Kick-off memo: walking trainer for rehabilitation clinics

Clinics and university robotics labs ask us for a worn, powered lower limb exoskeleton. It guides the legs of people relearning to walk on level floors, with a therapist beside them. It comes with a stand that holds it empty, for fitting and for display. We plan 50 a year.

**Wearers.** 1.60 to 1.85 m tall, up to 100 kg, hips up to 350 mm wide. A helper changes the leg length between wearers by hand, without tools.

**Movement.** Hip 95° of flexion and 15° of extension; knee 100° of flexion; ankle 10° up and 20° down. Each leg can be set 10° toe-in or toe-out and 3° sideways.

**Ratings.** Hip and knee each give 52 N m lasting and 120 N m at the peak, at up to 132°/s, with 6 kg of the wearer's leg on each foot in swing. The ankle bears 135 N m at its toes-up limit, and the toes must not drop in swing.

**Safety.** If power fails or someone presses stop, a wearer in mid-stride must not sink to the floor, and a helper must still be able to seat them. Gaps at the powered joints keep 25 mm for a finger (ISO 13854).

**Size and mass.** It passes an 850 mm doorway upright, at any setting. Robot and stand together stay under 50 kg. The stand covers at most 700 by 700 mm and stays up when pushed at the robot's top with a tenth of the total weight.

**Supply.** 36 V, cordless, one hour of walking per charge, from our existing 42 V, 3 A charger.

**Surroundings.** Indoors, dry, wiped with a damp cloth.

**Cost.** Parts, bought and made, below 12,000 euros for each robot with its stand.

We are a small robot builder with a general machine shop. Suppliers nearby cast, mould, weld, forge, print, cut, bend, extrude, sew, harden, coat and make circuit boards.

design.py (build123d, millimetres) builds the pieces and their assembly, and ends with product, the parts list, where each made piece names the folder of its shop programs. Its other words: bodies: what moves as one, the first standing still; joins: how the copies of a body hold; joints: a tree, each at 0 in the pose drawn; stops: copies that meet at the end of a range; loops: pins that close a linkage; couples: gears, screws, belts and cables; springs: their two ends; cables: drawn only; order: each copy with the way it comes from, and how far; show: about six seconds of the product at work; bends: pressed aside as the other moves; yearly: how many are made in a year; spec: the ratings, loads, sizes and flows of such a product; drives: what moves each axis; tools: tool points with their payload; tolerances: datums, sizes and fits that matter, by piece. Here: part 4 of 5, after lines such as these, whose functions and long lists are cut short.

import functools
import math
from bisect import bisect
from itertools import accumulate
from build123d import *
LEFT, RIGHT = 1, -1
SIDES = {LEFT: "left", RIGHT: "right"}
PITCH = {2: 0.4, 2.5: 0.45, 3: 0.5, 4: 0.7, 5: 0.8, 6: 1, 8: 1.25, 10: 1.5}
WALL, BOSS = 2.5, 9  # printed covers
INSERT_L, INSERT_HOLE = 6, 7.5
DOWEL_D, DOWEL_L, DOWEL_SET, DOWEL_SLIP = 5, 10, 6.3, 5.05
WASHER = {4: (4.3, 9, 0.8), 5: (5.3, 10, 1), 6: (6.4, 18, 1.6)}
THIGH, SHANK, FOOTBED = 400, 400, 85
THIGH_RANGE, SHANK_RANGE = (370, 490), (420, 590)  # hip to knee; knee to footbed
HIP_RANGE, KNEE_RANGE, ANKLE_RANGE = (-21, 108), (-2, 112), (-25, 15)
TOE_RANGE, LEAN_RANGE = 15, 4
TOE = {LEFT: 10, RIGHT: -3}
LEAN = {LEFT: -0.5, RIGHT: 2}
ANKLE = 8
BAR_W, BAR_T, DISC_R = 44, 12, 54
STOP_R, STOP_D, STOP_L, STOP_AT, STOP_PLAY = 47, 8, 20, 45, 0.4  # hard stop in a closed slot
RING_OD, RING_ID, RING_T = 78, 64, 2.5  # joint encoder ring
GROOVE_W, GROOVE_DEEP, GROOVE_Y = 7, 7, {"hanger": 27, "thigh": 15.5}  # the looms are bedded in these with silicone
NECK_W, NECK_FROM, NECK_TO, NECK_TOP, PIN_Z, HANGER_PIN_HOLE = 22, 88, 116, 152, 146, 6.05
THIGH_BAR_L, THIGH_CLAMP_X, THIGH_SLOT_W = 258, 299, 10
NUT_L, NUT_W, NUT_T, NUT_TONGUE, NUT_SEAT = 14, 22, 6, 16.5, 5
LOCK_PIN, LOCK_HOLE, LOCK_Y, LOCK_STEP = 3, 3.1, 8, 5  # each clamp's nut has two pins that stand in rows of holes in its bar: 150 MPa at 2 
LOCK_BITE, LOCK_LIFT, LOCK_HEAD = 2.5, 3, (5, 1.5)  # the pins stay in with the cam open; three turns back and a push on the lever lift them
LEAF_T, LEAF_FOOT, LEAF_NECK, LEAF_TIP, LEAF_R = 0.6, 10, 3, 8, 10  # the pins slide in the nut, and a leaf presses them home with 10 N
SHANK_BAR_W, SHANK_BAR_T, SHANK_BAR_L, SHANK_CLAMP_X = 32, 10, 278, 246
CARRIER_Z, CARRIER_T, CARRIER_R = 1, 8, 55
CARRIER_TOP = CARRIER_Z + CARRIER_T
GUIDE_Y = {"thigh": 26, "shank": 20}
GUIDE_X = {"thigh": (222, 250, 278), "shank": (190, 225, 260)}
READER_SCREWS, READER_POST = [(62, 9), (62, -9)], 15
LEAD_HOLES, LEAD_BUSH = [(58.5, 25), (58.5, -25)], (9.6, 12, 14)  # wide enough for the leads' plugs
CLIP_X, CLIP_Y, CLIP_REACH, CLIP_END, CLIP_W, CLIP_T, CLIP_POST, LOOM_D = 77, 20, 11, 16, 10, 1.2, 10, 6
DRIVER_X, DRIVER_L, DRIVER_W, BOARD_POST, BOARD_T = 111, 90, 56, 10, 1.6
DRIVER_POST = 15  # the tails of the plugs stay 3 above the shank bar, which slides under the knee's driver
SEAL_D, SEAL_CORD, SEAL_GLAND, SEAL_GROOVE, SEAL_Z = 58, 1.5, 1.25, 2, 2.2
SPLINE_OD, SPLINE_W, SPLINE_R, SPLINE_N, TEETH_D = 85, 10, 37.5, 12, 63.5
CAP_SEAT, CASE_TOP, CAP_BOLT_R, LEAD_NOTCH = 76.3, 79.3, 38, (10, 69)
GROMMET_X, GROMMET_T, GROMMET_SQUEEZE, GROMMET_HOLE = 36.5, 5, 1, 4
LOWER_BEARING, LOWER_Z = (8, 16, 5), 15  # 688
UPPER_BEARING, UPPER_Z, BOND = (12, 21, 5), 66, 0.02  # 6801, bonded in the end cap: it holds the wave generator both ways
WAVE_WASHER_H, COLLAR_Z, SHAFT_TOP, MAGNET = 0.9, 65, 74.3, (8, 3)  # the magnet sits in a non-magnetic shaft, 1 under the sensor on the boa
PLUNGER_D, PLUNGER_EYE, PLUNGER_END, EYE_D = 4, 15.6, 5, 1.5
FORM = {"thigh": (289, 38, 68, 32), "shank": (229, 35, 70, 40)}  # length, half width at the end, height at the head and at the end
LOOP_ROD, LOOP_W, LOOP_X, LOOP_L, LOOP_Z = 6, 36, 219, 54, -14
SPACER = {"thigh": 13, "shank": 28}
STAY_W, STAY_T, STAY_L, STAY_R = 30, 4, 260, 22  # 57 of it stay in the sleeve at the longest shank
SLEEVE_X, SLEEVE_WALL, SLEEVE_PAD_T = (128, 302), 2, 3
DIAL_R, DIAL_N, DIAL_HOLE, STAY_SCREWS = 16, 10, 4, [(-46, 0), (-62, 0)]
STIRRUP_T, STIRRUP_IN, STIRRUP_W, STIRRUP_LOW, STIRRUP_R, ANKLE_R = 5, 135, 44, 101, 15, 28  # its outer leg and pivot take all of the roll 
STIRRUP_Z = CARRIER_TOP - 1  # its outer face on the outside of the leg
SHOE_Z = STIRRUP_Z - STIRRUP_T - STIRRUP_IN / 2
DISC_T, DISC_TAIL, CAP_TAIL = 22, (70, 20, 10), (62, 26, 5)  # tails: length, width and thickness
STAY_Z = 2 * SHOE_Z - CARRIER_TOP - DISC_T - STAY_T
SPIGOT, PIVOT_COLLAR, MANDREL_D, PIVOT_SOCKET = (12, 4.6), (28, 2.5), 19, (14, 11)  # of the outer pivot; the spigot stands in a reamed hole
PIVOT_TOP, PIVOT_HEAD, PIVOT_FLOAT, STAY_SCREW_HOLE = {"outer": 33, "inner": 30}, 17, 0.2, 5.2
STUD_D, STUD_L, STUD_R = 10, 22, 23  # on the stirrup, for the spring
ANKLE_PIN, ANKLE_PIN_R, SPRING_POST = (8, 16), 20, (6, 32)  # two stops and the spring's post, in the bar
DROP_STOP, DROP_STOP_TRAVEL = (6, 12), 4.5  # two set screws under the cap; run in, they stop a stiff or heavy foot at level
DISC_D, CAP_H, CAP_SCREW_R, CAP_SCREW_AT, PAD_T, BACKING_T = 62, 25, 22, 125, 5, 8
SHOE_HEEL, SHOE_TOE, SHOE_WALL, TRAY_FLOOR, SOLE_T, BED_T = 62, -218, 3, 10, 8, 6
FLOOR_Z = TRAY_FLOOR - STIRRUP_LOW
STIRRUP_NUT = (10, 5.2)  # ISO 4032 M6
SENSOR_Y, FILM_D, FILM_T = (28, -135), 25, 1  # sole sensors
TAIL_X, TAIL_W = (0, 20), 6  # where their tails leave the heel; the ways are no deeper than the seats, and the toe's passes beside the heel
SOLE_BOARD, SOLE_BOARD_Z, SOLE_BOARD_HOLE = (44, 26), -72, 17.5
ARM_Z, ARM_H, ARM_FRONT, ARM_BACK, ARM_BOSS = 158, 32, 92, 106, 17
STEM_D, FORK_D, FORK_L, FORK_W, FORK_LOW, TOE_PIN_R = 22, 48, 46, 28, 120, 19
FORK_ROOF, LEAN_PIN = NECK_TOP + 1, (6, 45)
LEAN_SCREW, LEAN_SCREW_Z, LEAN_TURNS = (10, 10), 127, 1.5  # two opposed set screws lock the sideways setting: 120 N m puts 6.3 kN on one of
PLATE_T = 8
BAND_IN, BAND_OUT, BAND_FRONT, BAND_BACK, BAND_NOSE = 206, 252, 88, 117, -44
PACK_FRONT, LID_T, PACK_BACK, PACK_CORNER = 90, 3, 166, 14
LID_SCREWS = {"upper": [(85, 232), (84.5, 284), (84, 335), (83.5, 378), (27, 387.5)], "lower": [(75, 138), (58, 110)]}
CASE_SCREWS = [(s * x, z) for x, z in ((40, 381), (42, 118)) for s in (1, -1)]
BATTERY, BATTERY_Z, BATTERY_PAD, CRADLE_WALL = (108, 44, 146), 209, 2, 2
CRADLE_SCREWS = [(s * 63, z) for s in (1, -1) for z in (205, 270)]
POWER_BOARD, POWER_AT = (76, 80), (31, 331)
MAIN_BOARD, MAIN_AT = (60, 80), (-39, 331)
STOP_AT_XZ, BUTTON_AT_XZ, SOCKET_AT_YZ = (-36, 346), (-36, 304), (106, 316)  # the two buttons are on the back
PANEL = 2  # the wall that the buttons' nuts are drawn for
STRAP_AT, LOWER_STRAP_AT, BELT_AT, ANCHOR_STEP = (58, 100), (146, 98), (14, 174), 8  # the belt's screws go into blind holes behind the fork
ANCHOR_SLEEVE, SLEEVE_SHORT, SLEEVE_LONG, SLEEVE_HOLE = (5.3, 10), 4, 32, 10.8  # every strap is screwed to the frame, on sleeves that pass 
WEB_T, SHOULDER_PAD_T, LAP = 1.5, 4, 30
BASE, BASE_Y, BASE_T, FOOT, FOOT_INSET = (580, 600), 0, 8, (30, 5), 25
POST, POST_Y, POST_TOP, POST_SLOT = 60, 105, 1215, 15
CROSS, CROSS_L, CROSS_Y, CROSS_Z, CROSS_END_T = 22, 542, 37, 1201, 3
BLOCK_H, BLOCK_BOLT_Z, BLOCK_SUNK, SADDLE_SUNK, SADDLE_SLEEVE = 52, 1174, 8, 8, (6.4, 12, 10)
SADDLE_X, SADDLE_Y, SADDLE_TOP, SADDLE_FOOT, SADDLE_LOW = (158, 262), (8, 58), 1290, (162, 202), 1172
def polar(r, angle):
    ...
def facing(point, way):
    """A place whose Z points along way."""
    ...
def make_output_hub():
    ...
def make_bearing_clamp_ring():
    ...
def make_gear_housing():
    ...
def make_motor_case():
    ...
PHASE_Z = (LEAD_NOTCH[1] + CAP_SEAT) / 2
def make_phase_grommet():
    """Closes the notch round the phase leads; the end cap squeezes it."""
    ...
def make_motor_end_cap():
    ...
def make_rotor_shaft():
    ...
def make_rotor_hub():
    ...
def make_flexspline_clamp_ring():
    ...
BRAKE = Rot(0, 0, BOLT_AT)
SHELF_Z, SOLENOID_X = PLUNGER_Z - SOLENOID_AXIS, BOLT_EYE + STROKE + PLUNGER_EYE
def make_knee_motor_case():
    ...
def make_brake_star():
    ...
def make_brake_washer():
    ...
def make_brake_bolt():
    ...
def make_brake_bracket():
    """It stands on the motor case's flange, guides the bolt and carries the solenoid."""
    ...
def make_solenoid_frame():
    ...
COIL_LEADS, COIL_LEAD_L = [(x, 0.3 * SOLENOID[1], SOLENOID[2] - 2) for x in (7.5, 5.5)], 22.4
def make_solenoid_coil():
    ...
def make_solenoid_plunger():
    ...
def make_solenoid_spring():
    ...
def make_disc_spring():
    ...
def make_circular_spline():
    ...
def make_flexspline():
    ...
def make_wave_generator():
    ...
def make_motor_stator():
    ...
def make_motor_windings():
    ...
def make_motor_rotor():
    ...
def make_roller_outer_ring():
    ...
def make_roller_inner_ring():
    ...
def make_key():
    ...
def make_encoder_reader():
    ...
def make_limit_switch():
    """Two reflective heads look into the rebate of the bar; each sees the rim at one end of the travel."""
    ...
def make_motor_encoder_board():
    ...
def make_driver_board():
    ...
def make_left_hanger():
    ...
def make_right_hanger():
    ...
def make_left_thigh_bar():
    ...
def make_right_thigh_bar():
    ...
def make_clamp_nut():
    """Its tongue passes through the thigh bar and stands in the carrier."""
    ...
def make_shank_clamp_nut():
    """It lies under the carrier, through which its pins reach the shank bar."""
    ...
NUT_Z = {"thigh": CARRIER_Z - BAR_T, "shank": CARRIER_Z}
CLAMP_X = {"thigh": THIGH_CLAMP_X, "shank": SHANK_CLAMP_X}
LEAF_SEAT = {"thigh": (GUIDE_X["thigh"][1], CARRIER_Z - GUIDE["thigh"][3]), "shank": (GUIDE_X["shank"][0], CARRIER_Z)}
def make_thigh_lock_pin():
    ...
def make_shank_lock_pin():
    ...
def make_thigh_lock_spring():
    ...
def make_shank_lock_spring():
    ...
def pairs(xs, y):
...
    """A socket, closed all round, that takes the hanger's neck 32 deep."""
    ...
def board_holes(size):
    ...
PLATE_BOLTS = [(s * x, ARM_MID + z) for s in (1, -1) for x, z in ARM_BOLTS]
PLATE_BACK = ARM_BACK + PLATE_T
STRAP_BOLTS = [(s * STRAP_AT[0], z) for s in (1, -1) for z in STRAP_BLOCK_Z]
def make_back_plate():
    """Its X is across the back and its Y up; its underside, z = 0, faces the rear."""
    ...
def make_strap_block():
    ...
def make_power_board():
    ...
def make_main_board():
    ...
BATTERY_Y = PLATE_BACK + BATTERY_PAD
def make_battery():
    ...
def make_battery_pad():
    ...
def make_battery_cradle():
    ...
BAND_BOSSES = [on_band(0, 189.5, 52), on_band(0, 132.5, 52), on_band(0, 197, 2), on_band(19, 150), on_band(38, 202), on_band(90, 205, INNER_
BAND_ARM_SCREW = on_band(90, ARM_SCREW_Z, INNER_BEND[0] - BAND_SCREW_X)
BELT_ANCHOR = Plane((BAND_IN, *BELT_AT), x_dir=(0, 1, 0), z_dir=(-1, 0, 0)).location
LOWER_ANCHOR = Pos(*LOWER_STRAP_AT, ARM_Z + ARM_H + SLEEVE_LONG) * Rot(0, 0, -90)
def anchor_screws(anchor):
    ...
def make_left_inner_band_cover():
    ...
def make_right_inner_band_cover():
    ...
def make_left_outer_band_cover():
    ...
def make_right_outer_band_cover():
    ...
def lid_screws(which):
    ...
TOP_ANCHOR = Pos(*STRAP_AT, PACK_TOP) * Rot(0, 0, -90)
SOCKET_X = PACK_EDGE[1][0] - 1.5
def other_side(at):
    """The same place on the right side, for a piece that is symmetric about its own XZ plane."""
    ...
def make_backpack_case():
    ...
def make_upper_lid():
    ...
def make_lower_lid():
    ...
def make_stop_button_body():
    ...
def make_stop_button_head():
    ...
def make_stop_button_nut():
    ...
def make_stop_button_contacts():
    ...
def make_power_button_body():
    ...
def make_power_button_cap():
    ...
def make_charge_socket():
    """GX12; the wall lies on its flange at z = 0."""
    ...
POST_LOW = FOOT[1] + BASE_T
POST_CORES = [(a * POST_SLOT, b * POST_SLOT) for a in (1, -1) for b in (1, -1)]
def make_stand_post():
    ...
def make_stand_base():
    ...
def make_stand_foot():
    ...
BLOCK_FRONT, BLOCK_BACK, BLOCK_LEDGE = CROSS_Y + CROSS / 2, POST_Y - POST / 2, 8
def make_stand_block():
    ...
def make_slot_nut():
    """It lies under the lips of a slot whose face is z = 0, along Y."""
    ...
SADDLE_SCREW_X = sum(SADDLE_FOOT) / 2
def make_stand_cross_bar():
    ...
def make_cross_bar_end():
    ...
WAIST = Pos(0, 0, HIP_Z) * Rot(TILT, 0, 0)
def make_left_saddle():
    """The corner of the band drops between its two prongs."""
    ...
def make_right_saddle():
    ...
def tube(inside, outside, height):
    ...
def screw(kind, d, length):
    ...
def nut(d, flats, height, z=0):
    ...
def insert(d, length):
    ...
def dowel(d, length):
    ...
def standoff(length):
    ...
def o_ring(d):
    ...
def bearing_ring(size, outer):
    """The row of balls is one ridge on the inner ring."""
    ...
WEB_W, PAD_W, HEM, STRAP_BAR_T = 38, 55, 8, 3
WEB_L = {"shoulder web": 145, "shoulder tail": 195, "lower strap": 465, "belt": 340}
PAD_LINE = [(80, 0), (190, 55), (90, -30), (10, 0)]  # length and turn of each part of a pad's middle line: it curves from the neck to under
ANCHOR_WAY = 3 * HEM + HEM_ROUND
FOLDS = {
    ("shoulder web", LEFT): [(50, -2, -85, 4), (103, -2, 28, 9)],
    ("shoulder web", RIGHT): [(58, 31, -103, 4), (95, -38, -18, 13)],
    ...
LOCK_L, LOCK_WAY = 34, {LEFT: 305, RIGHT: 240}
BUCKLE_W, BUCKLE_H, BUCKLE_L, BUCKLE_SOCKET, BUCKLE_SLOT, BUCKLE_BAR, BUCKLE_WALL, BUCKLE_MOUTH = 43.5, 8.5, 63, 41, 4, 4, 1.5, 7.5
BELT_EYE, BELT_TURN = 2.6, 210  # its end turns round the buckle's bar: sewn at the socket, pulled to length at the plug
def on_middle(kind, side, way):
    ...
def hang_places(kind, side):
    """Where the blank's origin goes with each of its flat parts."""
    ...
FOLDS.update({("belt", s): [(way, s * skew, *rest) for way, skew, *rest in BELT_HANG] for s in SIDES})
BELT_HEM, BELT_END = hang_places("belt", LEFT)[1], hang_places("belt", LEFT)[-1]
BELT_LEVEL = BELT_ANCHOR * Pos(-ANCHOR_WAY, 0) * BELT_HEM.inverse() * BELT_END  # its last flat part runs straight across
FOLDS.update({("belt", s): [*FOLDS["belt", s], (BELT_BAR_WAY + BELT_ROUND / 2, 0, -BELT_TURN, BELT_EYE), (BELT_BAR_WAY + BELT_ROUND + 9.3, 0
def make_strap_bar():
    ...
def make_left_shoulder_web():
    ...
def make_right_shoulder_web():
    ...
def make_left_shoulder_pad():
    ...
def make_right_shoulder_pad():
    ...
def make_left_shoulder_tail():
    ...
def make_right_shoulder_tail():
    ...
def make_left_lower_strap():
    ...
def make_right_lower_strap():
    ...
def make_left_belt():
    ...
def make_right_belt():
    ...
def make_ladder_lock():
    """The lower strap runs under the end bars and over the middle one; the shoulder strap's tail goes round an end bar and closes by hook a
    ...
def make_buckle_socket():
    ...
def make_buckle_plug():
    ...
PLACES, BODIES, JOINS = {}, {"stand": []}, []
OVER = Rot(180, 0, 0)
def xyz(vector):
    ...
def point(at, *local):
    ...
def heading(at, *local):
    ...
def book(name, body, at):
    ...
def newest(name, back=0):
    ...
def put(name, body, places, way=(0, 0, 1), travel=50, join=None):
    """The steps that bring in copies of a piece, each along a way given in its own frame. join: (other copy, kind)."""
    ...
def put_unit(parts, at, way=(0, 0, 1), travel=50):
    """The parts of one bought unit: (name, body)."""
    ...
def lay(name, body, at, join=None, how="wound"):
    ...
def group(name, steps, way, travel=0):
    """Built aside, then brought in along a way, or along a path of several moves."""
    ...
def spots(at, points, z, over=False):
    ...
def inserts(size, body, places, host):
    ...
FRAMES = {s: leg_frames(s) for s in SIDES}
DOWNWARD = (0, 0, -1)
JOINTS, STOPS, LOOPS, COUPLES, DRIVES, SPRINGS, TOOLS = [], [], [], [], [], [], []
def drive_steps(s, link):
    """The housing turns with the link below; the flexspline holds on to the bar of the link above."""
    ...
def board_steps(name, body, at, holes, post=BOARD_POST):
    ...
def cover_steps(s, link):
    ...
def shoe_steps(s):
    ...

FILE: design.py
def ankle_steps(s):
    side = SIDES[s]
    foot, bar, stay = f"{side} foot", f"{side} shank bar", f"{side} stay"
    at, ankle = FRAMES[s]["foot"], FRAMES[s]["shank bar"]
    inner = Pos(0, 0, 2 * SHOE_Z) * OVER
    bar_top, face = CARRIER_TOP + SHANK_BAR_T, STIRRUP_Z - STIRRUP_T
    steps = shoe_steps(s)
    steps += put("Ankle nut plate", foot, at * Pos(0, 0, face) * OVER, travel=8)
    steps += put("Ankle washer", foot, at * Pos(0, 0, STIRRUP_Z), travel=5) + put("Stay washer", foot, at * inner * Pos(0, 0, STIRRUP_Z), travel=5)

    upright = f"{side.title()} shank bar"
    outer = put(upright, bar, ankle * Pos(0, 0, bar_top - SHANK_BAR_T / 2))
    outer += put("Ankle bush", bar, ankle * Pos(0, 0, bar_top), travel=10, join=(newest(upright), "press"))
    outer += put("Ankle stop pin", bar, spots(ankle, ANKLE_PINS, face + 0.5), travel=20, join=(newest(upright), "press"))
    outer += put("Spring post", bar, spots(ankle, [POST_AT], bar_top + CAP_H - WALL - 0.3 - SPRING_POST[1]), travel=12, join=(newest(upright), "press"))
    for which, (x, y) in zip(("rear", "front"), DROP_STOPS):
        stop, seat = f"{side} {which} drop stop", ankle * Pos(x, s * y, CARRIER_TOP + DROP_STOP[1])
        outer += put("Drop stop screw M6x12, thread lock", stop, seat, travel=15)
        JOINTS.append({"name": stop, "type": "screw", "on": bar, "moves": stop, "at": point(seat, 0, 0, -DROP_STOP[1] / 2), "axis": heading(seat, *DOWNWARD), "pitch": PITCH[6], "range": [0, 360 * DROP_STOP_TRAVEL / PITCH[6]]})
    steps += group(bar, outer, heading(at, 0, 0, 1), 10)
    hub = ankle * inner * Pos(0, 0, CARRIER_TOP)
    blade = put("Ankle disc", stay, hub) + inserts(4, stay, spots(hub, STAY_SCREWS, DISC_T), newest("Ankle disc"))
    blade += put("Inner stay", stay, hub * Pos(0, 0, DISC_T), travel=8) + put("Stay bush", stay, hub * Pos(0, 0, DISC_T + STAY_T), travel=10, join=(newest("Inner stay"), "press"))
    blade += put("Countersunk screw M4x10", stay, spots(hub, STAY_SCREWS, DISC_T + STAY_T), travel=12)
    steps += group(stay, blade, heading(at, *DOWNWARD), 10)
    steps += put("Ankle pivot", foot, at * Pos(0, 0, STIRRUP_Z), travel=20) + put("Cap screw M8x35", foot, at * Pos(0, 0, STIRRUP_Z + PIVOT_TOP["outer"] - PIVOT_SOCKET[1]), travel=50)
    steps += put("Stay pivot", foot, at * inner * Pos(0, 0, STIRRUP_Z), travel=30) + put("Ankle screw M5x40, thread lock", foot, at * inner * Pos(0, 0, STIRRUP_Z + PIVOT_TOP["inner"]), travel=42)
    steps += put("Nut M5", foot, at * inner * Pos(0, 0, face) * OVER, travel=8)
    steps += put("Ankle spring stud", foot, at * Pos(STUD_R, 0, STIRRUP_Z), travel=15) + put("Button screw M5x35", foot, at * Pos(STUD_R, 0, STIRRUP_Z + STUD_L), travel=40)
    for leg in (at, at * inner):
        steps += put("Pad backing", foot, leg * Pos(0, 0, face) * OVER, travel=6, join=(newest(f"{side.title()} stirrup"), "glue"))
        steps += put("Ankle pad", foot, leg * Pos(0, 0, face - BACKING_T) * OVER, travel=6, join=(newest("Pad backing"), "glue"))
    spring = f"{side.title()} ankle spring"
    steps += put(spring, bar, ankle * Pos(0, 0, SPRING_Z), travel=12)
    steps += put(f"{side.title()} ankle cap", bar, ankle * Pos(0, 0, bar_top), travel=26)
    steps += put("Button screw M3x16", bar, spots(ankle, [(x, s * y) for x, y in ANKLE_CAP_SCREWS], bar_top + CAP_H - CAP_SUNK), travel=32)

    axis, ends = heading(at, 0, 0, -s), [end - ANKLE for end in ANKLE_RANGE]
    JOINTS.append({"name": f"{side} ankle", "type": "hinge", "on": bar, "moves": foot, "at": point(at, 0, 0, CARRIER_TOP + SHANK_BAR_T / 2), "axis": axis, "range": ends})
    STOPS.extend({"joint": f"{side} ankle", "at": end, "between": [newest("Ankle stop pin"), newest(f"{side.title()} stirrup")]} for end in ends)
    LOOPS.append({"between": [foot, stay], "at": point(at, 0, 0, STAY_Z + STAY_T / 2), "axis": axis})
    _, moving, _, fixed = (point(ankle, tip.X, s * tip.Y, SPRING_Z + tip.Z) for tip in spring_tips())
    SPRINGS.append({"copy": newest(spring), "from": [bar, fixed], "to": [foot, moving]})
    return steps

def lock_steps(name, link, body, at):
    lock, nut, (x, seat) = f"{body} lock", at * Pos(CLAMP_X[link], 0, NUT_Z[link]), LEAF_SEAT[link]
    steps = put(name, lock, nut, DOWNWARD, 20) + put(f"{link.title()} lock pin", lock, spots(nut, pairs([0], LOCK_Y), -NUT_T), DOWNWARD, 20)
    steps += put(f"{link.title()} lock spring", body, at * Pos(x - LEAF_FOOT / 2, 0, seat) * OVER, travel=10)
    leaf = newest(f"{link.title()} lock spring")
    SPRINGS.append({"copy": leaf, "from": [body, point(at, x, 0, seat)], "to": [lock, point(nut, 0, LOCK_Y, -NUT_T - LOCK_HEAD[1])]})
    return steps + put("Button screw M4x6" if link == "thigh" else "Cap screw M4x16", body, spots(at, pairs([x], GUIDE_Y[link]), seat - LEAF_T, True), travel=20)


def leg_steps(s):
    side = SIDES[s]
    thigh, shank, at, low = f"{side} thigh", f"{side} shank", FRAMES[s]["thigh"], FRAMES[s]["shank"]
    steps = drive_steps(s, "thigh")
    steps += group(f"{side} knee", drive_steps(s, "shank"), heading(at, 1, 0, 0), 170)
    steps += put("Thigh guide", thigh, at * Pos(0, 0, CARRIER_Z) * OVER, travel=20)
    steps += put("Cap screw M4x16", thigh, spots(at, pairs(GUIDE_X["thigh"], GUIDE_Y["thigh"]), CARRIER_TOP), travel=20)
    steps += lock_steps("Clamp nut", "thigh", thigh, at)
    steps += put("Shank guide", shank, low * Pos(0, 0, CARRIER_TOP), travel=15)
    steps += put("Cap screw M4x16", shank, spots(low, pairs(GUIDE_X["shank"][1:], GUIDE_Y["shank"]), CARRIER_Z, True), travel=20)
    steps += group(f"{side} foot", ankle_steps(s), heading(low, 1, 0, 0), 190)
    steps += lock_steps("Shank clamp nut", "shank", shank, low)
    steps += cover_steps(s, "thigh") + put("Thigh lever", f"{thigh} lever", at * Pos(THIGH_CLAMP_X, 0, CARRIER_TOP) * Rot(0, 0, 90), travel=30)
    steps += cover_steps(s, "shank")
    steps += put("Stay sleeve", shank, low * Pos(0, 0, STAY_Z + STAY_T / 2), (-1, 0, 0), 175, (newest(f"{side.title()} calf cuff"), "glue"))
    steps += put("Sleeve pad", shank, low * Pos(sum(SLEEVE_PAD_X) / 2, 0, STAY_Z + STAY_T + SLEEVE_WALL), travel=5, join=(newest("Stay sleeve"), "glue"))
    steps += put("Shank lever", f"{shank} lever", low * Pos(SHANK_CLAMP_X, 0, CARRIER_TOP + SHANK_BAR_T) * Rot(0, 0, 90), travel=25)

    for name, on, frame, x, ends, nut, seat in (("thigh", thigh, at, THIGH_CLAMP_X, [end - THIGH for end in THIGH_RANGE], newest("Clamp nut"), newest("Thigh carrier")),
                                                ("shank", shank, low, SHANK_CLAMP_X, [end - FOOTBED - SHANK for end in SHANK_RANGE], newest("Shank clamp nut"), newest(f"{side.title()} shank bar"))):
        lever, bar, middle = newest(f"{name.title()} lever"), newest(f"{side.title()} {name} bar"), point(frame, x, 0, CARRIER_Z)
        slack = {f"{on} lever": 360 * LOCK_LIFT / PITCH[6]}
        free = {**slack, f"{on} lock": LOCK_LIFT}
        JOINTS.append({"name": f"{on} lock", "type": "slide", "on": on, "moves": f"{on} lock", "at": middle, "axis": heading(frame, *DOWNWARD), "range": [0, LOCK_LIFT], "after": slack, "holds_by": [lever, seat]})
        JOINTS.append({"name": f"{on} lever", "type": "screw", "on": f"{on} lock", "moves": f"{on} lever", "at": middle, "axis": heading(frame, 0, 0, 1), "pitch": PITCH[6], "range": [0, *slack.values()]})
        JOINTS.append({"name": f"{on} length", "type": "slide", "on": on, "moves": f"{on} bar", "at": middle, "axis": heading(frame, 1, 0, 0), "range": ends, "after": free, "holds_by": [newest(f"{name.title()} lock pin"), bar]})
        STOPS.append({"joint": f"{on} lock", "at": LOCK_LIFT, "between": [lever, seat]})
        STOPS.extend({"joint": f"{on} length", "at": end, "between": [nut if name == "thigh" else lever, bar]} for end in ends)
    JOINTS.append({"name": f"{side} stay", "type": "slide", "on": shank, "moves": f"{side} stay", "at": point(low, SLEEVE_X[1] - 20, 0, STAY_Z + STAY_T / 2), "axis": heading(low, 1, 0, 0), "range": ends, "after": free})
    return steps


PLATE = WAIST * Plane((0, PLATE_BACK, 0), x_dir=(1, 0, 0), z_dir=(0, -1, 0)).location


def rearward(x, y, z):
    return WAIST * Plane((x, y, z), x_dir=(-1, 0, 0), z_dir=(0, 1, 0)).location


def on_side(s, at):
    return WAIST * (at if s == LEFT else other_side(at))


def frame_steps():
    steps = put("Back plate", "waist", PLATE) + put("Waist yoke", "waist", WAIST, (0, -1, 0), 20)
    steps += put("Countersunk screw M6x20", "waist", [rearward(x, PLATE_BACK, z) for x, z in PLATE_BOLTS], travel=25)
    steps += put("Strap block", "waist", [WAIST * Pos(s * STRAP_AT[0], STRAP_AT[1]) for s in SIDES], (0, -1, 0), 10)
    steps += put("Button screw M5x16", "waist", [rearward(x, PLATE_BACK, z) for x, z in STRAP_BOLTS], travel=20)
    for s, side in SIDES.items():
        fork, at = f"{side} fork", FRAMES[s]["fork"]
        stem = put("Hip fork", fork, at) + put("Toe stop pin", fork, at * Pos(0, TOE_PIN_R, ARM_Z - TOE_PIN_SET), travel=40, join=(newest("Hip fork"), "press"))  # the yoke shuts it in
        steps += group(fork, stem, heading(at, *DOWNWARD), 40)
        steps += put("Swivel cap", fork, at * Pos(0, 0, ARM_Z + ARM_H), travel=8) + put("Swivel screw M8x20, thread lock", fork, at * Pos(0, 0, ARM_Z + ARM_H + SWIVEL_CAP[1]), travel=25)
        toe = [-TOE_RANGE - TOE[s], TOE_RANGE - TOE[s]]
        JOINTS.append({"name": f"{side} toe", "type": "hinge", "on": "waist", "moves": fork, "at": point(at, 0, 0, ARM_MID), "axis": heading(at, 0, 0, -s), "range": toe, "holds_by": [newest("Swivel cap"), "Waist yoke-1"]})
        STOPS.extend({"joint": f"{side} toe", "at": end, "between": [newest("Toe stop pin"), "Waist yoke-1"]} for end in toe)
        steps += group(f"{side} leg", leg_steps(s), heading(at, *DOWNWARD), 40)
        steps += put("Lean pin", fork, at * facing((0, -LEAN_PIN[1] / 2, PIN_Z), (0, 1, 0)), join=(newest("Hip fork"), "press"))
        slant, backed_off = math.radians(LEAN[s]), {}
        for which, k in (("outer", 1), ("inner", -1)):
            tip = BAR_T / 2 / math.cos(slant) + k * (PIN_Z - LEAN_SCREW_Z) * math.tan(slant) + (LEAN_SCREW[0] / 2 - 0.6) * math.tan(abs(slant))
            name, seat = f"{side} {which} lean screw", at * facing((k * s * (tip + LEAN_SCREW[1]), 0, LEAN_SCREW_Z), (k * s, 0, 0))
            steps += put("Lean screw M10x10, thread lock", name, seat, travel=12)
            backed_off[name] = 360 * LEAN_TURNS
            JOINTS.append({"name": name, "type": "screw", "on": fork, "moves": name, "at": point(seat, 0, 0, -LEAN_SCREW[1] / 2), "axis": heading(seat, 0, 0, 1), "pitch": PITCH[10], "range": [0, backed_off[name]]})
        lean, pair = [-LEAN_RANGE - LEAN[s], LEAN_RANGE - LEAN[s]], [newest("Hip fork"), newest(f"{side.title()} hanger")]
        JOINTS.append({"name": f"{side} lean", "type": "hinge", "on": fork, "moves": f"{side} hanger", "at": point(at, 0, 0, PIN_Z), "axis": heading(at, 0, -s, 0), "range": lean, "after": backed_off,
                       "holds_by": [newest("Lean screw M10x10, thread lock"), pair[1]]})
        STOPS.extend({"joint": f"{side} lean", "at": end, "between": pair} for end in lean)

    steps += put("Battery pad", "waist", rearward(0, PLATE_BACK, BATTERY_Z), travel=10, join=("Back plate-1", "glue"))
    steps += put("Battery", "waist", WAIST * Pos(0, BATTERY_Y + BATTERY[1] / 2, BATTERY_Z), (0, 1, 0), 20)
    steps += put("Battery cradle", "waist", WAIST, (0, 1, 0), 55)
    steps += put("Button screw M3x8", "waist", [rearward(x, PLATE_BACK + 3, z) for x, z in CRADLE_SCREWS], travel=50)
    for name, size, (x, z) in (("Power board", POWER_BOARD, POWER_AT), ("Main board", MAIN_BOARD, MAIN_AT)):
        steps += board_steps(name, "waist", rearward(x, PLATE_BACK, z), board_holes(size))
    return steps


def cover_waist_steps():
    steps = []
    for s, side in SIDES.items():
        outer, inner = f"{side.title()} outer band cover", f"{side.title()} inner band cover"
        half = put(outer, "waist", WAIST)
        half += inserts(3, "waist", [on_side(s, at * Pos(0, 0, -WALL)) for at in BAND_BOSSES], newest(outer))
        steps += group(f"{side} outer cover", half, [s, 0, 0], 70)
        steps += [{"put": [book(inner, "waist", WAIST)], "path": [heading(WAIST, 0, -11, -2.1), [-25 * s, 0, 0], heading(WAIST, 0, -150, 0)]}]
        steps += put("Button screw M3x8", "waist", [on_side(s, at) for at in BAND_BOSSES], travel=10) + put("Button screw M3x10", "waist", on_side(s, BAND_ARM_SCREW), travel=12)

    case = put("Backpack case", "waist", WAIST)
    lids = [WAIST * facing((x, PACK_FRONT + LID_T, z), (0, -1, 0)) for which in LID_SCREWS for x, z in lid_screws(which)]
    posts = [WAIST * facing((x, PLATE_BACK, z), (0, -1, 0)) for x, z in CASE_SCREWS]
    case += inserts(3, "waist", lids + posts, "Backpack case-1")
    stop, button = (rearward(x, PACK_BACK, z) for x, z in (STOP_AT_XZ, BUTTON_AT_XZ))
    case += put_unit([("Stop button body", "waist"), ("Stop button head", "stop button")], stop, travel=15)
    case += put("Stop button nut", "waist", stop * Pos(0, 0, PANEL - WALL), DOWNWARD, 12) + put("Stop button contacts", "waist", stop, DOWNWARD, 10)
    case += put_unit([("Power button body", "waist"), ("Power button cap", "power button")], button, travel=40)
    case += put("Power button nut", "waist", button * Pos(0, 0, PANEL - WALL), DOWNWARD, 35)
    socket = WAIST * facing((SOCKET_X - WALL, *SOCKET_AT_YZ), (1, 0, 0))
    case += put("Charge socket", "waist", socket, DOWNWARD, 15) + put("Charge socket nut", "waist", socket * Pos(0, 0, WALL - PANEL), travel=12)
    steps += group("backpack case", case, heading(WAIST, 0, 1, 0), 85)
    steps += put("Cap screw M3x12", "waist", [at * Pos(0, 0, PLATE_T) for at in posts], travel=25)
    steps += put("Upper lid", "waist", WAIST, (0, -1, 0), 15) + put("Lower lid", "waist", WAIST, (0, -1, 0), 15)
    steps += put("Button screw M3x8", "waist", [at * Pos(0, 0, LID_T) for at in lids], travel=12)
    for name, at, travel in (("stop button", stop, 4), ("power button", button, 2.5)):
        JOINTS.append({"name": name, "type": "slide", "on": "waist", "moves": name, "at": point(at, 0, 0, 0), "axis": heading(at, *DOWNWARD), "range": [0, travel]})
    return steps


def stand_steps():
    floor = Pos(0, 0, FOOT[1])
    steps = put("Stand base", "stand", floor)
    steps += put("Stand foot", "stand", spots(floor * Pos(0, BASE_Y), pairs([FOOT_INSET - BASE[0] / 2, BASE[0] / 2 - FOOT_INSET], BASE[1] / 2 - FOOT_INSET), 0), DOWNWARD, 5, ("Stand base-1", "glue"))
    steps += put("Stand post", "stand", Pos(0, POST_Y, POST_LOW), travel=10)
    steps += put("Countersunk screw M8x25", "stand", spots(floor * Pos(0, POST_Y), POST_CORES, 0, True), travel=30)
    slots = [Plane((s * POST_SLOT, BLOCK_BACK, BLOCK_BOLT_Z), x_dir=(1, 0, 0), z_dir=(0, -1, 0)).location for s in (1, -1)]
    steps += put("Slot nut", "stand", slots, (0, 1, 0), 60) + put("Stand block", "stand", Location(), (0, -1, 0), 10)
    steps += put("Cap screw M8x35", "stand", [at * Pos(0, 0, BLOCK_BACK - BLOCK_FRONT + BLOCK_LEDGE - BLOCK_SUNK) for at in slots])
    steps += put("Stand cross bar", "stand", Pos(0, CROSS_Y, CROSS_Z), (0, -1, 0), 15)
    steps += put("Cap screw M8x35", "stand", facing((0, CROSS_Y - CROSS / 2, CROSS_Z), (0, -1, 0)))
    for s, side in SIDES.items():
        steps += put(f"{side.title()} saddle", "stand", Location(), (s, 0, 0), 125)
        seat = Pos(s * SADDLE_SCREW_X, CROSS_Y, SADDLE_LOW + SADDLE_SUNK)
        steps += put("Saddle sleeve", "stand", seat, DOWNWARD, 25) + put("Saddle washer", "stand", seat * OVER, travel=15)
        steps += put("Cap screw M6x25", "stand", seat * OVER * Pos(0, 0, WASHER[6][2]), travel=35)
        steps += put("Cross bar end", "stand", facing((s * CROSS_L / 2, CROSS_Y, CROSS_Z), (s, 0, 0)), travel=5, join=("Stand cross bar-1", "glue"))
    return steps


def sleeve_steps(anchor, length):
    return put(f"Strap sleeve {length}", "waist", anchor_screws(anchor * Pos(0, 0, -length)), travel=length + 4)


def hem_at(anchor):
    """Where a strap starts whose hem lies on an anchor; all hems are alike."""
    return anchor * Pos(-ANCHOR_WAY, 0) * BELT_HEM.inverse()


def anchor_steps(anchor, length, edge=1):
    screws = anchor_screws(anchor * Pos(0, 0, 2 * WEB_T + STRAP_BAR_T))
    steps = [{"put": [book("Strap bar", "waist", anchor * Pos(0, 0, WEB_T))], "path": [heading(anchor, 0, 2 * edge, 0.3), heading(anchor, 0, WEB_W * edge, 0)]}]
    steps += put("Washer M5", "waist", screws, travel=4)
    return steps + put(f"Button screw M5x{length}", "waist", [at * Pos(0, 0, WASHER[5][2]) for at in screws], travel=length)


def harness_steps():
    buckle = WAIST * BELT_LEVEL * Pos(BELT_LEVEL.position.X + BUCKLE_SOCKET - BUCKLE_L / 2, 0, -BELT_EYE - BUCKLE_H / 2)
    belt = put_unit([("Buckle socket", "waist"), ("Buckle plug", "waist")], buckle)
    for s, side in SIDES.items():
        belt += lay(f"{side.title()} belt", "waist", hem_at(on_side(s, BELT_ANCHOR)), how="threaded")
    steps = [step for s in SIDES for anchor, length in ((BELT_ANCHOR, SLEEVE_SHORT), (LOWER_ANCHOR, SLEEVE_LONG), (TOP_ANCHOR, SLEEVE_SHORT)) for step in sleeve_steps(on_side(s, anchor), length)]
    steps += group("belt", belt, heading(WAIST, 0, -1, 0), 120)
    for s, side in SIDES.items():
        name, top, low = side.title(), on_side(s, TOP_ANCHOR), on_side(s, LOWER_ANCHOR) * Rot(0, 0, 90 - 90 * s)
        steps += anchor_steps(on_side(s, BELT_ANCHOR), 20, -s)
        steps += lay(f"{name} lower strap", "waist", hem_at(low))
        lock = book("Ladder lock", "waist", hem_at(low) * hang_places("lower strap", s)[1 + bisect(FOLDS["lower strap", s], (LOCK_WAY[s],))] * Pos(LOCK_WAY[s], 0))
        JOINS.append([lock, f"{name} lower strap-1", "clamp"])
        steps += [{"put": [lock], "along": f"{name} lower strap-1"}] + anchor_steps(low, 50)
        steps += lay(f"{name} shoulder web", "waist", hem_at(top)) + anchor_steps(top, 20)
        pad = hem_at(top) * hang_places("shoulder web", s)[-1] * Pos(WEB_L["shoulder web"] - LAP + PAD_W / 2, 0, WEB_T)
        tail = pad * hang_places("shoulder pad", s)[-1] * on_middle("shoulder pad", s, sum(length for length, _ in PAD_LINE)) * Pos(PAD_W / 2 - LAP, 0, -WEB_T)
        steps += lay(f"{name} shoulder pad", "waist", pad, (f"{name} shoulder web-1", "sew"))
        steps += lay(f"{name} shoulder tail", "waist", tail, (f"{name} shoulder pad-1", "sew"))
    return steps


ORDER = stand_steps() + group("robot", frame_steps() + cover_waist_steps(), [heading(WAIST, 0, 0, 39.5), [0, -500, 60]]) + harness_steps()
JOINTS.insert(0, {"name": "lift off", "type": "slide", "on": "stand", "moves": "waist", "at": [0, CROSS_Y, SADDLE_TOP - 20], "axis": heading(WAIST, 0, 0, 1), "range": [0, 25], "lifts_off": True})


def copies(name, piece):
    return [at * piece for at in PLACES[name]]


# ---- Wiring
# 36 V, 40 A lasting and 80 A peak: battery -> keyed XT60 plug, J1 of the power board -> shunt -> for each leg a 25 A fuse and a MOSFET switch (Q1, Q2) -> XT30 plug (J2, J3) -> loom -> J1 of the hip's driver, its J2 -> knee's driver.
# A leg takes 11.3 A at rated torque and speed and 29 A at the peak; the robot 23 A and 58 A.
# 12 V, 0.6 A: converter on the power board, behind the power button (J5) -> SAFE line and main board (J7). Each driver makes its own 12 V for the gates.
# 3.3 V, 2 A: a converter on the main board and on each driver, which also feeds that drive's encoders, limit switch and sole board.
# Stop button (J4), two channels: one contact opens both legs' switches; the other drops the SAFE line, which blocks each driver's gates without its controller. The main board stays on and reads both legs' rails.
# Brakes: three MOSFETs on each driver (Q7 to Q9) short the motor unless SAFE, the supply and the controller are all there; they need no supply, and damp a joint with 4 N m for each degree a second.
# Each knee's solenoid (12 V, 0.25 A to lift, 0.1 A to hold): J10 of its driver, behind Q11 and Q12. After a stop, a blown fuse, a cut-out or a reset it drops, and the knee is held within one degree.
# To start again the driver first turns the spoke off the bolt. There are no fans.
# Looms, 6 mm: 36 V and ground in 2 mm2 each; a CAN pair, ended by the switch on each knee's driver, and SAFE (J8 and J9 of power board and drivers). Charge socket (J6): 42 V, 3 A, through its own fuse and diode.
# Each motor (7.2 A rated, 16.5 A at the joint's peak): its driver's J3, two pins a phase, by three cores of 1 mm2.
# Each motor encoder and light: J4, by a flat cable. Each joint encoder and limit switch: J5 and J6, by 2.5 mm leads.
# Each pair of sole sensors: the sole board, by film tails; the sole board: J7 of the knee's driver, by a lead of four cores.
PLUG_Z = CARRIER_TOP + DRIVER_POST + BOARD_T
DRIVER_PLUGS = {"bus": (31.5, 10.5), "signals": (38.5, 8.5), "motor": (-38, 0), "flat": (-29, 23.5), "small": (-40, 13.5), "sole": (41, 0), "brake": (-17.5, 23.5)}  # on their boards
POWER_PLUGS = {"battery": (0, -31), "left": (-21, -27), "right": (21, -27), "left signals": (-19, -34.5), "right signals": (19, -34.5), "stop": (33, 9), "switch": (33, -4), "charge": (-32, -3), "link": (31, 24)}
LINK_PLUG_AT, FLAT_PLUG_AT, BUS_PLUG_H = (-23, 24), (12.5, 0), 14


def plug(name, side=1, up=0):
    x, y = DRIVER_PLUGS[name]
    return DRIVER_X + x, side * y, PLUG_Z + up


def pack_plug(name, up):
    (x, z), (u, v) = (MAIN_AT, LINK_PLUG_AT) if name == "main" else (POWER_AT, POWER_PLUGS[name])
    return x - u, PLATE_BACK + BOARD_POST + BOARD_T + up, z + v


def cable(d, colour, *runs):
    """runs: (body, place, points); the cable heads from each point's forerunner to its follower."""
    way = [(body, (at * Pos(*p)).position) for body, at, points in runs for p in points]
    through = []
    for k, (body, here) in enumerate(way):
        before, after = way[max(k - 1, 0)][1], way[min(k + 1, len(way) - 1)][1]
        pulls = [v / v.length**2 for v in (here - before, after - here) if v.length]
        through.append([body, xyz(here), xyz(sum(pulls, Vector()).normalized())])
    return {"d": d, "finish": f"{colour} rubber", "through": through}


def leg_cables(s):
    def on(link, *points):
        return f"{SIDES[s]} {link}", FRAMES[s][link], [(x, s * y, z) for x, y, z in points]

    def under_drive(side):
        clip = [(CLIP_X + k * CLIP_W * 0.6, CLIP_Y + CLIP_REACH, CARRIER_Z - CLIP_POST - CLIP_T - LOOM_D / 2) for k in (-1, 0, 1)]
        return [(x, side * y, z) for x, y, z in ((46, 29, -17.5), *clip, (99, 34, -9), (111, 37, 5), (118, 36, 22), (127, 28, 36))] + [plug("bus", side, BUS_PLUG_H)]

    behind_arm = BAND_BACK - WALL - 4.3
    corner = [(OUTER_BEND[0] + x, OUTER_BEND[1] + y, ARM_MID) for x, y in (polar(behind_arm - OUTER_BEND[1], a) for a in (90, 75, 60, 45, 30))]
    back = [(75, 122, 255), (75, 117, 205), (84, 111, 182), (106, behind_arm, ARM_MID), *corner, (239, 38, 166), (238, 30, 148)]
    start = [pack_plug("left", BUS_PLUG_H), (67, 135, 294), (74, 126, 276)] if s == LEFT else [pack_plug("right", BUS_PLUG_H), (-10, 138, 293), (-32, 135, 289.5), (-56, 132, 288), (-72, 126, 275)]
    y, low = GROOVE_Y["thigh"], GROOVE_DEEP / 2 - BAR_T
    slack = [(120 + x, y - 21 + v, low + CARRIER_Z) for x, v in (polar(21, a) for a in (270, 225, 180))]
    cables = [
        cable(LOOM_D, "black", ("waist", WAIST, start + [(s * x, v, z) for x, v, z in back]),
              on("hanger", (-110, 28, -5), (-80, 27, -8.3), (-58, 27, -9.3), (-36, 25, -15.5), (-25, 13, -17.5), (-17, -2, -17.5)),
              on("thigh", (-1, -10, -17.5), (13, -1, -17.5), (18.5, 14.5, -17.5), (30, 25, -17.5), *under_drive(1))),  # the bight round the axis is the slack for the whole range
        cable(LOOM_D, "black", on("thigh", plug("bus", -1, BUS_PLUG_H), (153, -25, 36), (161, -35, 19), (162, -37, 1), (148, -32, -7), *slack),
              on("thigh bar", (-THIGH_BAR_L - 14, y - 0.5, low), (-THIGH_BAR_L + 8, y, low), (-80, y, low), (-60, y, -9.6), (-38, 17, -15.6), (-16, 19, -17.5)), on("shank", (8, 8, -17.5), (15, -11, -17.5), (28, -24, -17.5), *under_drive(-1))),
        cable(4, "black", on("shank", plug("sole", 1, 5), (156, 5, 38), (160, 18, 37), (160, 31, 27), (160, 35, 12), (158, 35, -3), (148, 27, -14), (112, 12, -15), (101, 0, -15), (112, -12, -15), (160, -6, -16), (195, 0, LOOP_Z),
                            (FORM["shank"][0] + 4, 0, LOOP_Z), (255, 0, -13), (276, 4, -4)),  # round the carrier's edge, clear of the sliding bar; the loop pays out 120
              on("shank bar", (-55, 12, 3), (-28, 28, 4)),
              (f"{SIDES[s]} foot", FRAMES[s]["shoe"], [(s * x, v, z) for x, v, z in ((67.5, 35, -20), (65, 43, -42), (55, 56, -51), (39, 66, -47), (24, 72, -38), (8, 74, -39), (0, 74, -52), (0, 74, -64))])),
    ]
    for link, side in (("thigh", 1), ("shank", -1)):
        rise = [(*LEAD_HOLES[0], 2), (59.5, 23.5, 17), (64, 19, 29), plug("small", 1, 5)]
        cables += [
            cable(4, "red", on(link, (31, 0, PHASE_Z), (GROMMET_X + GROMMET_T / 2, 0, PHASE_Z), (46, 0, PHASE_Z - 0.3), (56, 0, 67), (64, 0, 57), (70, 0, 46), plug("motor", 1, 10))),
            cable(1, "white", (f"{SIDES[s]} {link}", FRAMES[s][link], [*((x, v, CASE_TOP + 0.6) for x, v in ((14, 5), (30, 10), (40, 13), (43, 14))), (50, 16, 74), *([(64, 20, 48)] if link == "thigh" else [(58, 25, 63), (68, 33, 47), (78, 29, 35)]), plug("flat", 1, 4)])),
            cable(2.5, "grey", on(link, *[(x, -side * v, z) for x, v, z in [(64.5, 0, -11), (73, 4, -11), (73, 15, -10.5), (64, 22.5, -7.5), *rise]])),
            cable(2.5, "grey", on(link, *[(x, side * v, z) for x, v, z in [(47.7, 36.4, -7), (52, 32, -7.5), (56.5, 27, -4.5), *rise]])),
        ]
    cables += [cable(2, "grey", on(link, plug("bus", side, BUS_PLUG_H), plug("signals", side, 5))) for link, side in (("thigh", 1), ("thigh", -1), ("shank", -1))]
    cables += [cable(2, "grey", ("waist", WAIST, [pack_plug(SIDES[s], BUS_PLUG_H), pack_plug(f"{SIDES[s]} signals", 5)]))]
    for k, (x, v, z) in enumerate(COIL_LEADS):
        lead = [point(BRAKE, SOLENOID_X - x + a, b - v - COIL_LEAD_L, SHELF_Z + z + c) for a, b, c in ((0, 0, 0), (2, -5, -1), (10, -7, -4), (20, 2, -8), (24, 16, -12))]
        cables += [cable(1.2, "blue", (f"{SIDES[s]} shank", FRAMES[s]["shank"], lead), (f"{SIDES[s]} shank", FRAMES[s]["shank"] * Pos(1.2 * k - 0.6, 0), [plug("brake", 1, 11), plug("brake", 1, 4)]))]
    for x, v in zip(TAIL_X, SENSOR_Y):
        way = [(x * (u - v) / (SHOE_HEEL - v), u, FLOOR_Z - FILM_T / 2) for u in (v + 12, v + 16, SHOE_HEEL - 6, SHOE_HEEL + 1)]
        cables += [cable(0.5, "yellow", (f"{SIDES[s]} foot", FRAMES[s]["shoe"], [*way, (0.8 * x, SHOE_HEEL + 9, FLOOR_Z + 2), (0.2 * x, SHOE_HEEL + 10, SOLE_BOARD_Z - 9)]))]
    return cables


def case_lead(start, loop, name, step):
    """The leads of what sits in the case are 200 long, so that they are plugged in while it stands off."""
    ends = [(x, y, z + step) for x, y, z in (start, pack_plug(name, 7))]
    return [ends[0], *((x, y + step, z) for x, y, z in loop), ends[1]]


STOP_LOOP = [(-20, 138, 352), (-5, 149, 360), (20, 152, 362), (56, 152, 362), (68, 152, 350), (56, 152, 338), (20, 152, 338), (4, 148, 339)]
BUTTON_LOOP = [(-20, 139, 303), (-6, 152, 300), (20, 157, 299), (55, 157, 299), (67, 156, 311), (55, 157, 323), (20, 157, 324), (4, 149, 326)]
CHARGE_LOOP = [(75, 111, 317), (74.5, 124, 320), (74, 138, 332), (70, 143, 352), (55, 143, 370), (24, 142, 370), (12, 141, 358), (24, 141, 346), (50, 141, 346), (61, 140, 338)]
CABLES = leg_cables(LEFT) + leg_cables(RIGHT) + [cable(d, colour, ("waist", WAIST, points)) for d, colour, points in (
    (7, "red", [(30, 142, 282), (31, 142, 290), pack_plug("battery", 11)]),  # battery, two cores of 4 mm2
    *((1.5, "yellow", case_lead((-31, 135, 348), STOP_LOOP, "stop", step)) for step in (-3.75, -1.25, 1.25, 3.75)),  # stop button
    *((1.5, "blue", case_lead((-32, 136, 304), BUTTON_LOOP, "switch", step)) for step in (-1.25, 1.25)),  # power button
    (3, "red", case_lead((79, 106, 316), CHARGE_LOOP, "charge", 0)),  # charge socket
    (3, "grey", [pack_plug("main", 4), (-12, 134, 357), (-4, 134, 357), pack_plug("link", 4)]),  # main board
)]


if __name__ == "__main__":
    assembly = Compound(children=[
        *copies("Left hanger", make_left_hanger()),  # Left hanger
        *copies("Right hanger", make_right_hanger()),  # Right hanger
        *copies("Left thigh bar", make_left_thigh_bar()),  # Left thigh bar
        *copies("Right thigh bar", make_right_thigh_bar()),  # Right thigh bar
        *copies("Left shank bar", make_left_shank_bar()),  # Left shank bar
        *copies("Right shank bar", make_right_shank_bar()),  # Right shank bar
        *copies("Thigh carrier", make_thigh_carrier()),  # Thigh carrier
        *copies("Shank carrier", make_shank_carrier()),  # Shank carrier
        *copies("Output hub", make_output_hub()),  # Output hub
        *copies("Gear housing", make_gear_housing()),  # Gear housing
        *copies("Motor case", make_motor_case()),  # Motor case
        *copies("Knee motor case", make_knee_motor_case()),  # Knee motor case
        *copies("Brake bracket", make_brake_bracket()),  # Brake bracket
        *copies("Brake star", make_brake_star()),  # Brake star
        *copies("Brake bolt", make_brake_bolt()),  # Brake bolt
        *copies("Brake washer", make_brake_washer()),  # Brake washer
        *copies("Motor end cap", make_motor_end_cap()),  # Motor end cap
        *copies("Rotor hub", make_rotor_hub()),  # Rotor hub
        *copies("Bearing clamp ring", make_bearing_clamp_ring()),  # Bearing clamp ring
        *copies("Thigh guide", make_thigh_guide()),  # Thigh guide
        *copies("Shank guide", make_shank_guide()),  # Shank guide
        *copies("Waist yoke", make_waist_yoke()),  # Waist yoke
        *copies("Back plate", make_back_plate()),  # Back plate
        *copies("Strap block", make_strap_block()),  # Strap block
        *copies("Stand block", make_stand_block()),  # Stand block
        *copies("Stand cross bar", make_stand_cross_bar()),  # Stand cross bar
        *copies("Cross bar end", make_cross_bar_end()),  # Cross bar end
        *copies("Stand post", make_stand_post()),  # Stand post
        *copies("Left stirrup", make_left_stirrup()),  # Left stirrup
        *copies("Right stirrup", make_right_stirrup()),  # Right stirrup
        *copies("Foot plate", make_foot_plate()),  # Foot plate
        *copies("Inner stay", make_inner_stay()),  # Inner stay
        *copies("Ankle disc", make_ankle_disc()),  # Ankle disc
        *copies("Thigh cuff bracket", make_thigh_cuff_bracket()),  # Thigh cuff bracket
        *copies("Calf cuff bracket", make_calf_cuff_bracket()),  # Calf cuff bracket
        *copies("Rotor shaft", make_rotor_shaft()),  # Rotor shaft
        *copies("Flexspline clamp ring", make_flexspline_clamp_ring()),  # Flexspline clamp ring
        *copies("Hip fork", make_hip_fork()),  # Hip fork
        *copies("Swivel cap", make_swivel_cap()),  # Swivel cap
        *copies("Clamp nut", make_clamp_nut()),  # Clamp nut
        *copies("Shank clamp nut", make_shank_clamp_nut()),  # Shank clamp nut
        *copies("Thigh lock pin", make_thigh_lock_pin()),  # Thigh lock pin
        *copies("Shank lock pin", make_shank_lock_pin()),  # Shank lock pin
        *copies("Thigh lock spring", make_thigh_lock_spring()),  # Thigh lock spring
        *copies("Shank lock spring", make_shank_lock_spring()),  # Shank lock spring
        *copies("Ankle pivot", make_ankle_pivot()),  # Ankle pivot
        *copies("Stay pivot", make_stay_pivot()),  # Stay pivot
        *copies("Ankle nut plate", make_ankle_nut_plate()),  # Ankle nut plate
        *copies("Strap bar", make_strap_bar()),  # Strap bar
        *copies("Ankle spring stud", make_ankle_spring_stud()),  # Ankle spring stud
        *copies("Guard loop", make_guard_loop()),  # Guard loop
        *copies("Left ankle spring", make_left_ankle_spring()),  # Left ankle spring
        *copies("Right ankle spring", make_right_ankle_spring()),  # Right ankle spring
        *copies("Stand base", make_stand_base()),  # Stand base
        *copies("Left thigh shell", make_left_thigh_shell()),  # Left thigh shell
        *copies("Right thigh shell", make_right_thigh_shell()),  # Right thigh shell
        *copies("Left shank shell", make_left_shank_shell()),  # Left shank shell
        *copies("Right shank shell", make_right_shank_shell()),  # Right shank shell
        *copies("Left thigh cover", make_left_thigh_cover()),  # Left thigh cover
        *copies("Right thigh cover", make_right_thigh_cover()),  # Right thigh cover
        *copies("Left shank cover", make_left_shank_cover()),  # Left shank cover
        *copies("Right shank cover", make_right_shank_cover()),  # Right shank cover
        *copies("Left inner band cover", make_left_inner_band_cover()),  # Left inner band cover
        *copies("Right inner band cover", make_right_inner_band_cover()),  # Right inner band cover
        *copies("Left outer band cover", make_left_outer_band_cover()),  # Left outer band cover
        *copies("Right outer band cover", make_right_outer_band_cover()),  # Right outer band cover
        *copies("Backpack case", make_backpack_case()),  # Backpack case
        *copies("Upper lid", make_upper_lid()),  # Upper lid
        *copies("Lower lid", make_lower_lid()),  # Lower lid
        *copies("Shoe tray", make_shoe_tray()),  # Shoe tray

        *copies("Heel cover", make_heel_cover()),  # Heel cover
        *copies("Left ankle cap", make_left_ankle_cap()),  # Left ankle cap
        *copies("Right ankle cap", make_right_ankle_cap()),  # Right ankle cap
        *copies("Stay sleeve", make_stay_sleeve()),  # Stay sleeve
        *copies("Battery cradle", make_battery_cradle()),  # Battery cradle
        *copies("Left saddle", make_left_saddle()),  # Left saddle
        *copies("Right saddle", make_right_saddle()),  # Right saddle
        *copies("Lens", make_lens()),  # Lens
        *copies("Sole", make_sole()),  # Sole
        *copies("Phase grommet", make_phase_grommet()),  # Phase grommet
        *copies("Footbed", make_footbed()),  # Footbed
        *copies("Heel pad", make_heel_pad()),  # Heel pad
        *copies("Pad backing", make_pad_backing()),  # Pad backing
        *copies("Ankle pad", make_ankle_pad()),  # Ankle pad
        *copies("Sleeve pad", make_sleeve_pad()),  # Sleeve pad
        *copies("Thigh cuff liner", make_thigh_cuff_liner()),  # Thigh cuff liner
        *copies("Calf cuff liner", make_calf_cuff_liner()),  # Calf cuff liner
        *copies("Battery pad", make_battery_pad()),  # Battery pad
        *copies("Left thigh cuff", make_left_thigh_cuff()),  # Left thigh cuff
        *copies("Right thigh cuff", make_right_thigh_cuff()),  # Right thigh cuff
        *copies("Left calf cuff", make_left_calf_cuff()),  # Left calf cuff
        *copies("Right calf cuff", make_right_calf_cuff()),  # Right calf cuff
        *copies("Toe strap", make_toe_strap()),  # Toe strap
        *copies("Toe tab", make_toe_tab()),  # Toe tab
        *copies("Instep strap", make_instep_strap()),  # Instep strap
        *copies("Instep tab", make_instep_tab()),  # Instep tab
        *copies("Ankle strap", make_ankle_strap()),  # Ankle strap
        *copies("Ankle tab", make_ankle_tab()),  # Ankle tab
        *copies("Left shoulder web", make_left_shoulder_web()),  # Left shoulder web
        *copies("Right shoulder web", make_right_shoulder_web()),  # Right shoulder web
        *copies("Left shoulder pad", make_left_shoulder_pad()),  # Left shoulder pad
        *copies("Right shoulder pad", make_right_shoulder_pad()),  # Right shoulder pad
        *copies("Left shoulder tail", make_left_shoulder_tail()),  # Left shoulder tail
        *copies("Right shoulder tail", make_right_shoulder_tail()),  # Right shoulder tail
        *copies("Left lower strap", make_left_lower_strap()),  # Left lower strap
        *copies("Right lower strap", make_right_lower_strap()),  # Right lower strap
        *copies("Left belt", make_left_belt()),  # Left belt
        *copies("Right belt", make_right_belt()),  # Right belt
        *copies("Driver board", make_driver_board()),  # Driver board
        *copies("Motor encoder board", make_motor_encoder_board()),  # Motor encoder board
        *copies("Sole board", make_sole_board()),  # Sole board
        *copies("Main board", make_main_board()),  # Main board
        *copies("Power board", make_power_board()),  # Power board
        *copies("Circular spline", make_circular_spline()),  # Circular spline
        *copies("Flexspline", make_flexspline()),  # Flexspline
        *copies("Wave generator", make_wave_generator()),  # Wave generator
        *copies("Motor stator", make_motor_stator()),  # Motor stator
        *copies("Motor windings", make_motor_windings()),  # Motor windings
        *copies("Motor rotor", make_motor_rotor()),  # Motor rotor
        *copies("Roller bearing outer ring", make_roller_outer_ring()),  # Roller bearing outer ring
        *copies("Roller bearing inner ring", make_roller_inner_ring()),  # Roller bearing inner ring
        *copies("Lower bearing outer ring", bearing_ring(LOWER_BEARING, True)),  # Lower bearing outer ring
        *copies("Lower bearing inner ring", bearing_ring(LOWER_BEARING, False)),  # Lower bearing inner ring
        *copies("Upper bearing outer ring", bearing_ring(UPPER_BEARING, True)),  # Upper bearing outer ring
        *copies("Upper bearing inner ring", bearing_ring(UPPER_BEARING, False)),  # Upper bearing inner ring
        *copies("Wave washer", tube(12.8, 15.6, WAVE_WASHER_H)),  # Wave washer
        *copies("Brake disc spring", make_disc_spring()),  # Brake disc spring
        *copies("Solenoid frame", make_solenoid_frame()),  # Solenoid frame
        *copies("Solenoid coil", make_solenoid_coil()),  # Solenoid coil
        *copies("Solenoid plunger", make_solenoid_plunger()),  # Solenoid plunger
        *copies("Solenoid spring", make_solenoid_spring()),  # Solenoid spring
        *copies("Brake pin", tube(0.9, EYE_D, PLUNGER_D)),  # Brake pin
        *copies("Shaft nut, thread lock", nut(10, 16, 5)),  # Shaft nut, thread lock
        *copies("Key", make_key()),  # Key
        *copies("Encoder magnet", tube(0, *MAGNET)),  # Encoder magnet
        *copies("Joint O-ring", o_ring(SEAL_D)),  # Joint O-ring
        *copies("Case O-ring", o_ring(SPLINE_OD)),  # Case O-ring
        *copies("Ankle stop pin", dowel(*ANKLE_PIN)),  # Ankle stop pin
        *copies("Dowel", dowel(DOWEL_D, DOWEL_L)),  # Dowel
        *copies("Stop pin", dowel(STOP_D, STOP_L)),  # Stop pin
        *copies("Spring post", dowel(*SPRING_POST)),  # Spring post
        *copies("Toe stop pin", dowel(*TOE_PIN)),  # Toe stop pin
        *copies("Lean pin", dowel(*LEAN_PIN)),  # Lean pin
        *copies("Loom clip", make_loom_clip()),  # Loom clip
        *copies("Encoder ring", tube(RING_ID, RING_OD, RING_T)),  # Encoder ring
        *copies("Encoder reader", make_encoder_reader()),  # Encoder reader
        *copies("Limit switch", make_limit_switch()),  # Limit switch
        *copies("Force sensor", tube(0, FILM_D, FILM_T)),  # Force sensor
        *copies("Ankle bush", flanged_bush("outer")),  # Ankle bush
        *copies("Stay bush", flanged_bush("inner")),  # Stay bush
        *copies("Ankle washer", thrust_washer("outer")),  # Ankle washer
        *copies("Stay washer", thrust_washer("inner")),  # Stay washer
        *copies("Saddle washer", tube(*WASHER[6])),  # Saddle washer
        *copies("Saddle sleeve", tube(*SADDLE_SLEEVE)),  # Saddle sleeve
        *copies("Lead bush", make_lead_bush()),  # Lead bush
        *copies("Thigh lever", cam_lever(25)),  # Thigh lever
        *copies("Shank lever", cam_lever(25)),  # Shank lever
        *copies("Standoff 10", standoff(BOARD_POST)),  # Standoff 10
        *copies("Standoff 15", standoff(READER_POST)),  # Standoff 15
        *copies("Spacer 10", tube(4.3, SPACER_D, CLIP_POST)),  # Spacer 10
        *copies("Spacer 13", tube(4.3, SPACER_D, SPACER["thigh"])),  # Spacer 13
        *copies("Spacer 28", tube(4.3, SPACER_D, SPACER["shank"])),  # Spacer 28
        *copies("Strap sleeve 4", tube(*ANCHOR_SLEEVE, SLEEVE_SHORT)),  # Strap sleeve 4
        *copies("Strap sleeve 32", tube(*ANCHOR_SLEEVE, SLEEVE_LONG)),  # Strap sleeve 32
        *copies("Battery", make_battery()),  # Battery
        *copies("Stop button body", make_stop_button_body()),  # Stop button body
        *copies("Stop button head", make_stop_button_head()),  # Stop button head
        *copies("Stop button nut", make_stop_button_nut()),  # Stop button nut
        *copies("Stop button contacts", make_stop_button_contacts()),  # Stop button contacts
        *copies("Power button body", make_power_button_body()),  # Power button body
        *copies("Power button cap", make_power_button_cap()),  # Power button cap
        *copies("Power button nut", nut(16, 18, -3, -PANEL)),  # Power button nut
        *copies("Charge socket", make_charge_socket()),  # Charge socket
        *copies("Charge socket nut", nut(12, 14, 2, PANEL)),  # Charge socket nut
        *copies("Buckle socket", make_buckle_socket()),  # Buckle socket
        *copies("Buckle plug", make_buckle_plug()),  # Buckle plug
        *copies("Ladder lock", make_ladder_lock()),  # Ladder lock
        *copies("Slot nut", make_slot_nut()),  # Slot nut
        *copies("Stand foot", make_stand_foot()),  # Stand foot
        *copies("Insert M3", insert(3, INSERT_L)),  # Insert M3
        *copies("Insert M4", insert(4, INSERT_L)),  # Insert M4
        *copies("Nut M5", nut(5, 8, 4.7)),  # Nut M5
        *copies("Nut M6", nut(6, *STIRRUP_NUT)),  # Nut M6
        *copies("Washer M4", tube(*WASHER[4])),  # Washer M4
        *copies("Washer M5", tube(*WASHER[5])),  # Washer M5
        *copies("Cap screw M2x4", screw("ISO4762", 2, 4)),  # Cap screw M2x4
        *copies("Cap screw M3x12", screw("ISO4762", 3, 12)),  # Cap screw M3x12
        *copies("Cap screw M4x12", screw("ISO4762", 4, 12)),  # Cap screw M4x12
        *copies("Cap screw M4x16", screw("ISO4762", 4, 16)),  # Cap screw M4x16
        *copies("Cap screw M4x20", screw("ISO4762", 4, 20)),  # Cap screw M4x20
        *copies("Cap screw M5x16", screw("ISO4762", 5, 16)),  # Cap screw M5x16
        *copies("Cap screw M6x25", screw("ISO4762", 6, 25)),  # Cap screw M6x25
        *copies("Cap screw M8x35", screw("ISO4762", 8, 35)),  # Cap screw M8x35
        *copies("Button screw M2.5x5", screw("ISO7380", 2.5, 5)),  # Button screw M2.5x5
        *copies("Button screw M3x6", screw("ISO7380", 3, 6)),  # Button screw M3x6
        *copies("Button screw M4x6", screw("ISO7380", 4, 6)),  # Button screw M4x6
        *copies("Button screw M4x12", screw("ISO7380", 4, 12)),  # Button screw M4x12
        *copies("Button screw M4x20", screw("ISO7380", 4, 20)),  # Button screw M4x20
        *copies("Button screw M3x8", screw("ISO7380", 3, 8)),  # Button screw M3x8
        *copies("Button screw M3x10", screw("ISO7380", 3, 10)),  # Button screw M3x10
        *copies("Button screw M3x16", screw("ISO7380", 3, 16)),  # Button screw M3x16
        *copies("Countersunk screw M3x8", screw("ISO10642", 3, 8)),  # Countersunk screw M3x8
        *copies("Countersunk screw M4x10", screw("ISO10642", 4, 10)),  # Countersunk screw M4x10
        *copies("Countersunk screw M4x25", screw("ISO10642", 4, 25)),  # Countersunk screw M4x25
        *copies("Countersunk screw M4x40", screw("ISO10642", 4, 40)),  # Countersunk screw M4x40
        *copies("Countersunk screw M6x20", screw("ISO10642", 6, 20)),  # Countersunk screw M6x20
        *copies("Countersunk screw M8x25", screw("ISO10642", 8, 25)),  # Countersunk screw M8x25
        *copies("Swivel screw M8x20, thread lock", screw("ISO10642", 8, 20)),  # Swivel screw M8x20, thread lock
        *copies("Cap screw M6x20", screw("ISO4762", 6, 20)),  # Cap screw M6x20
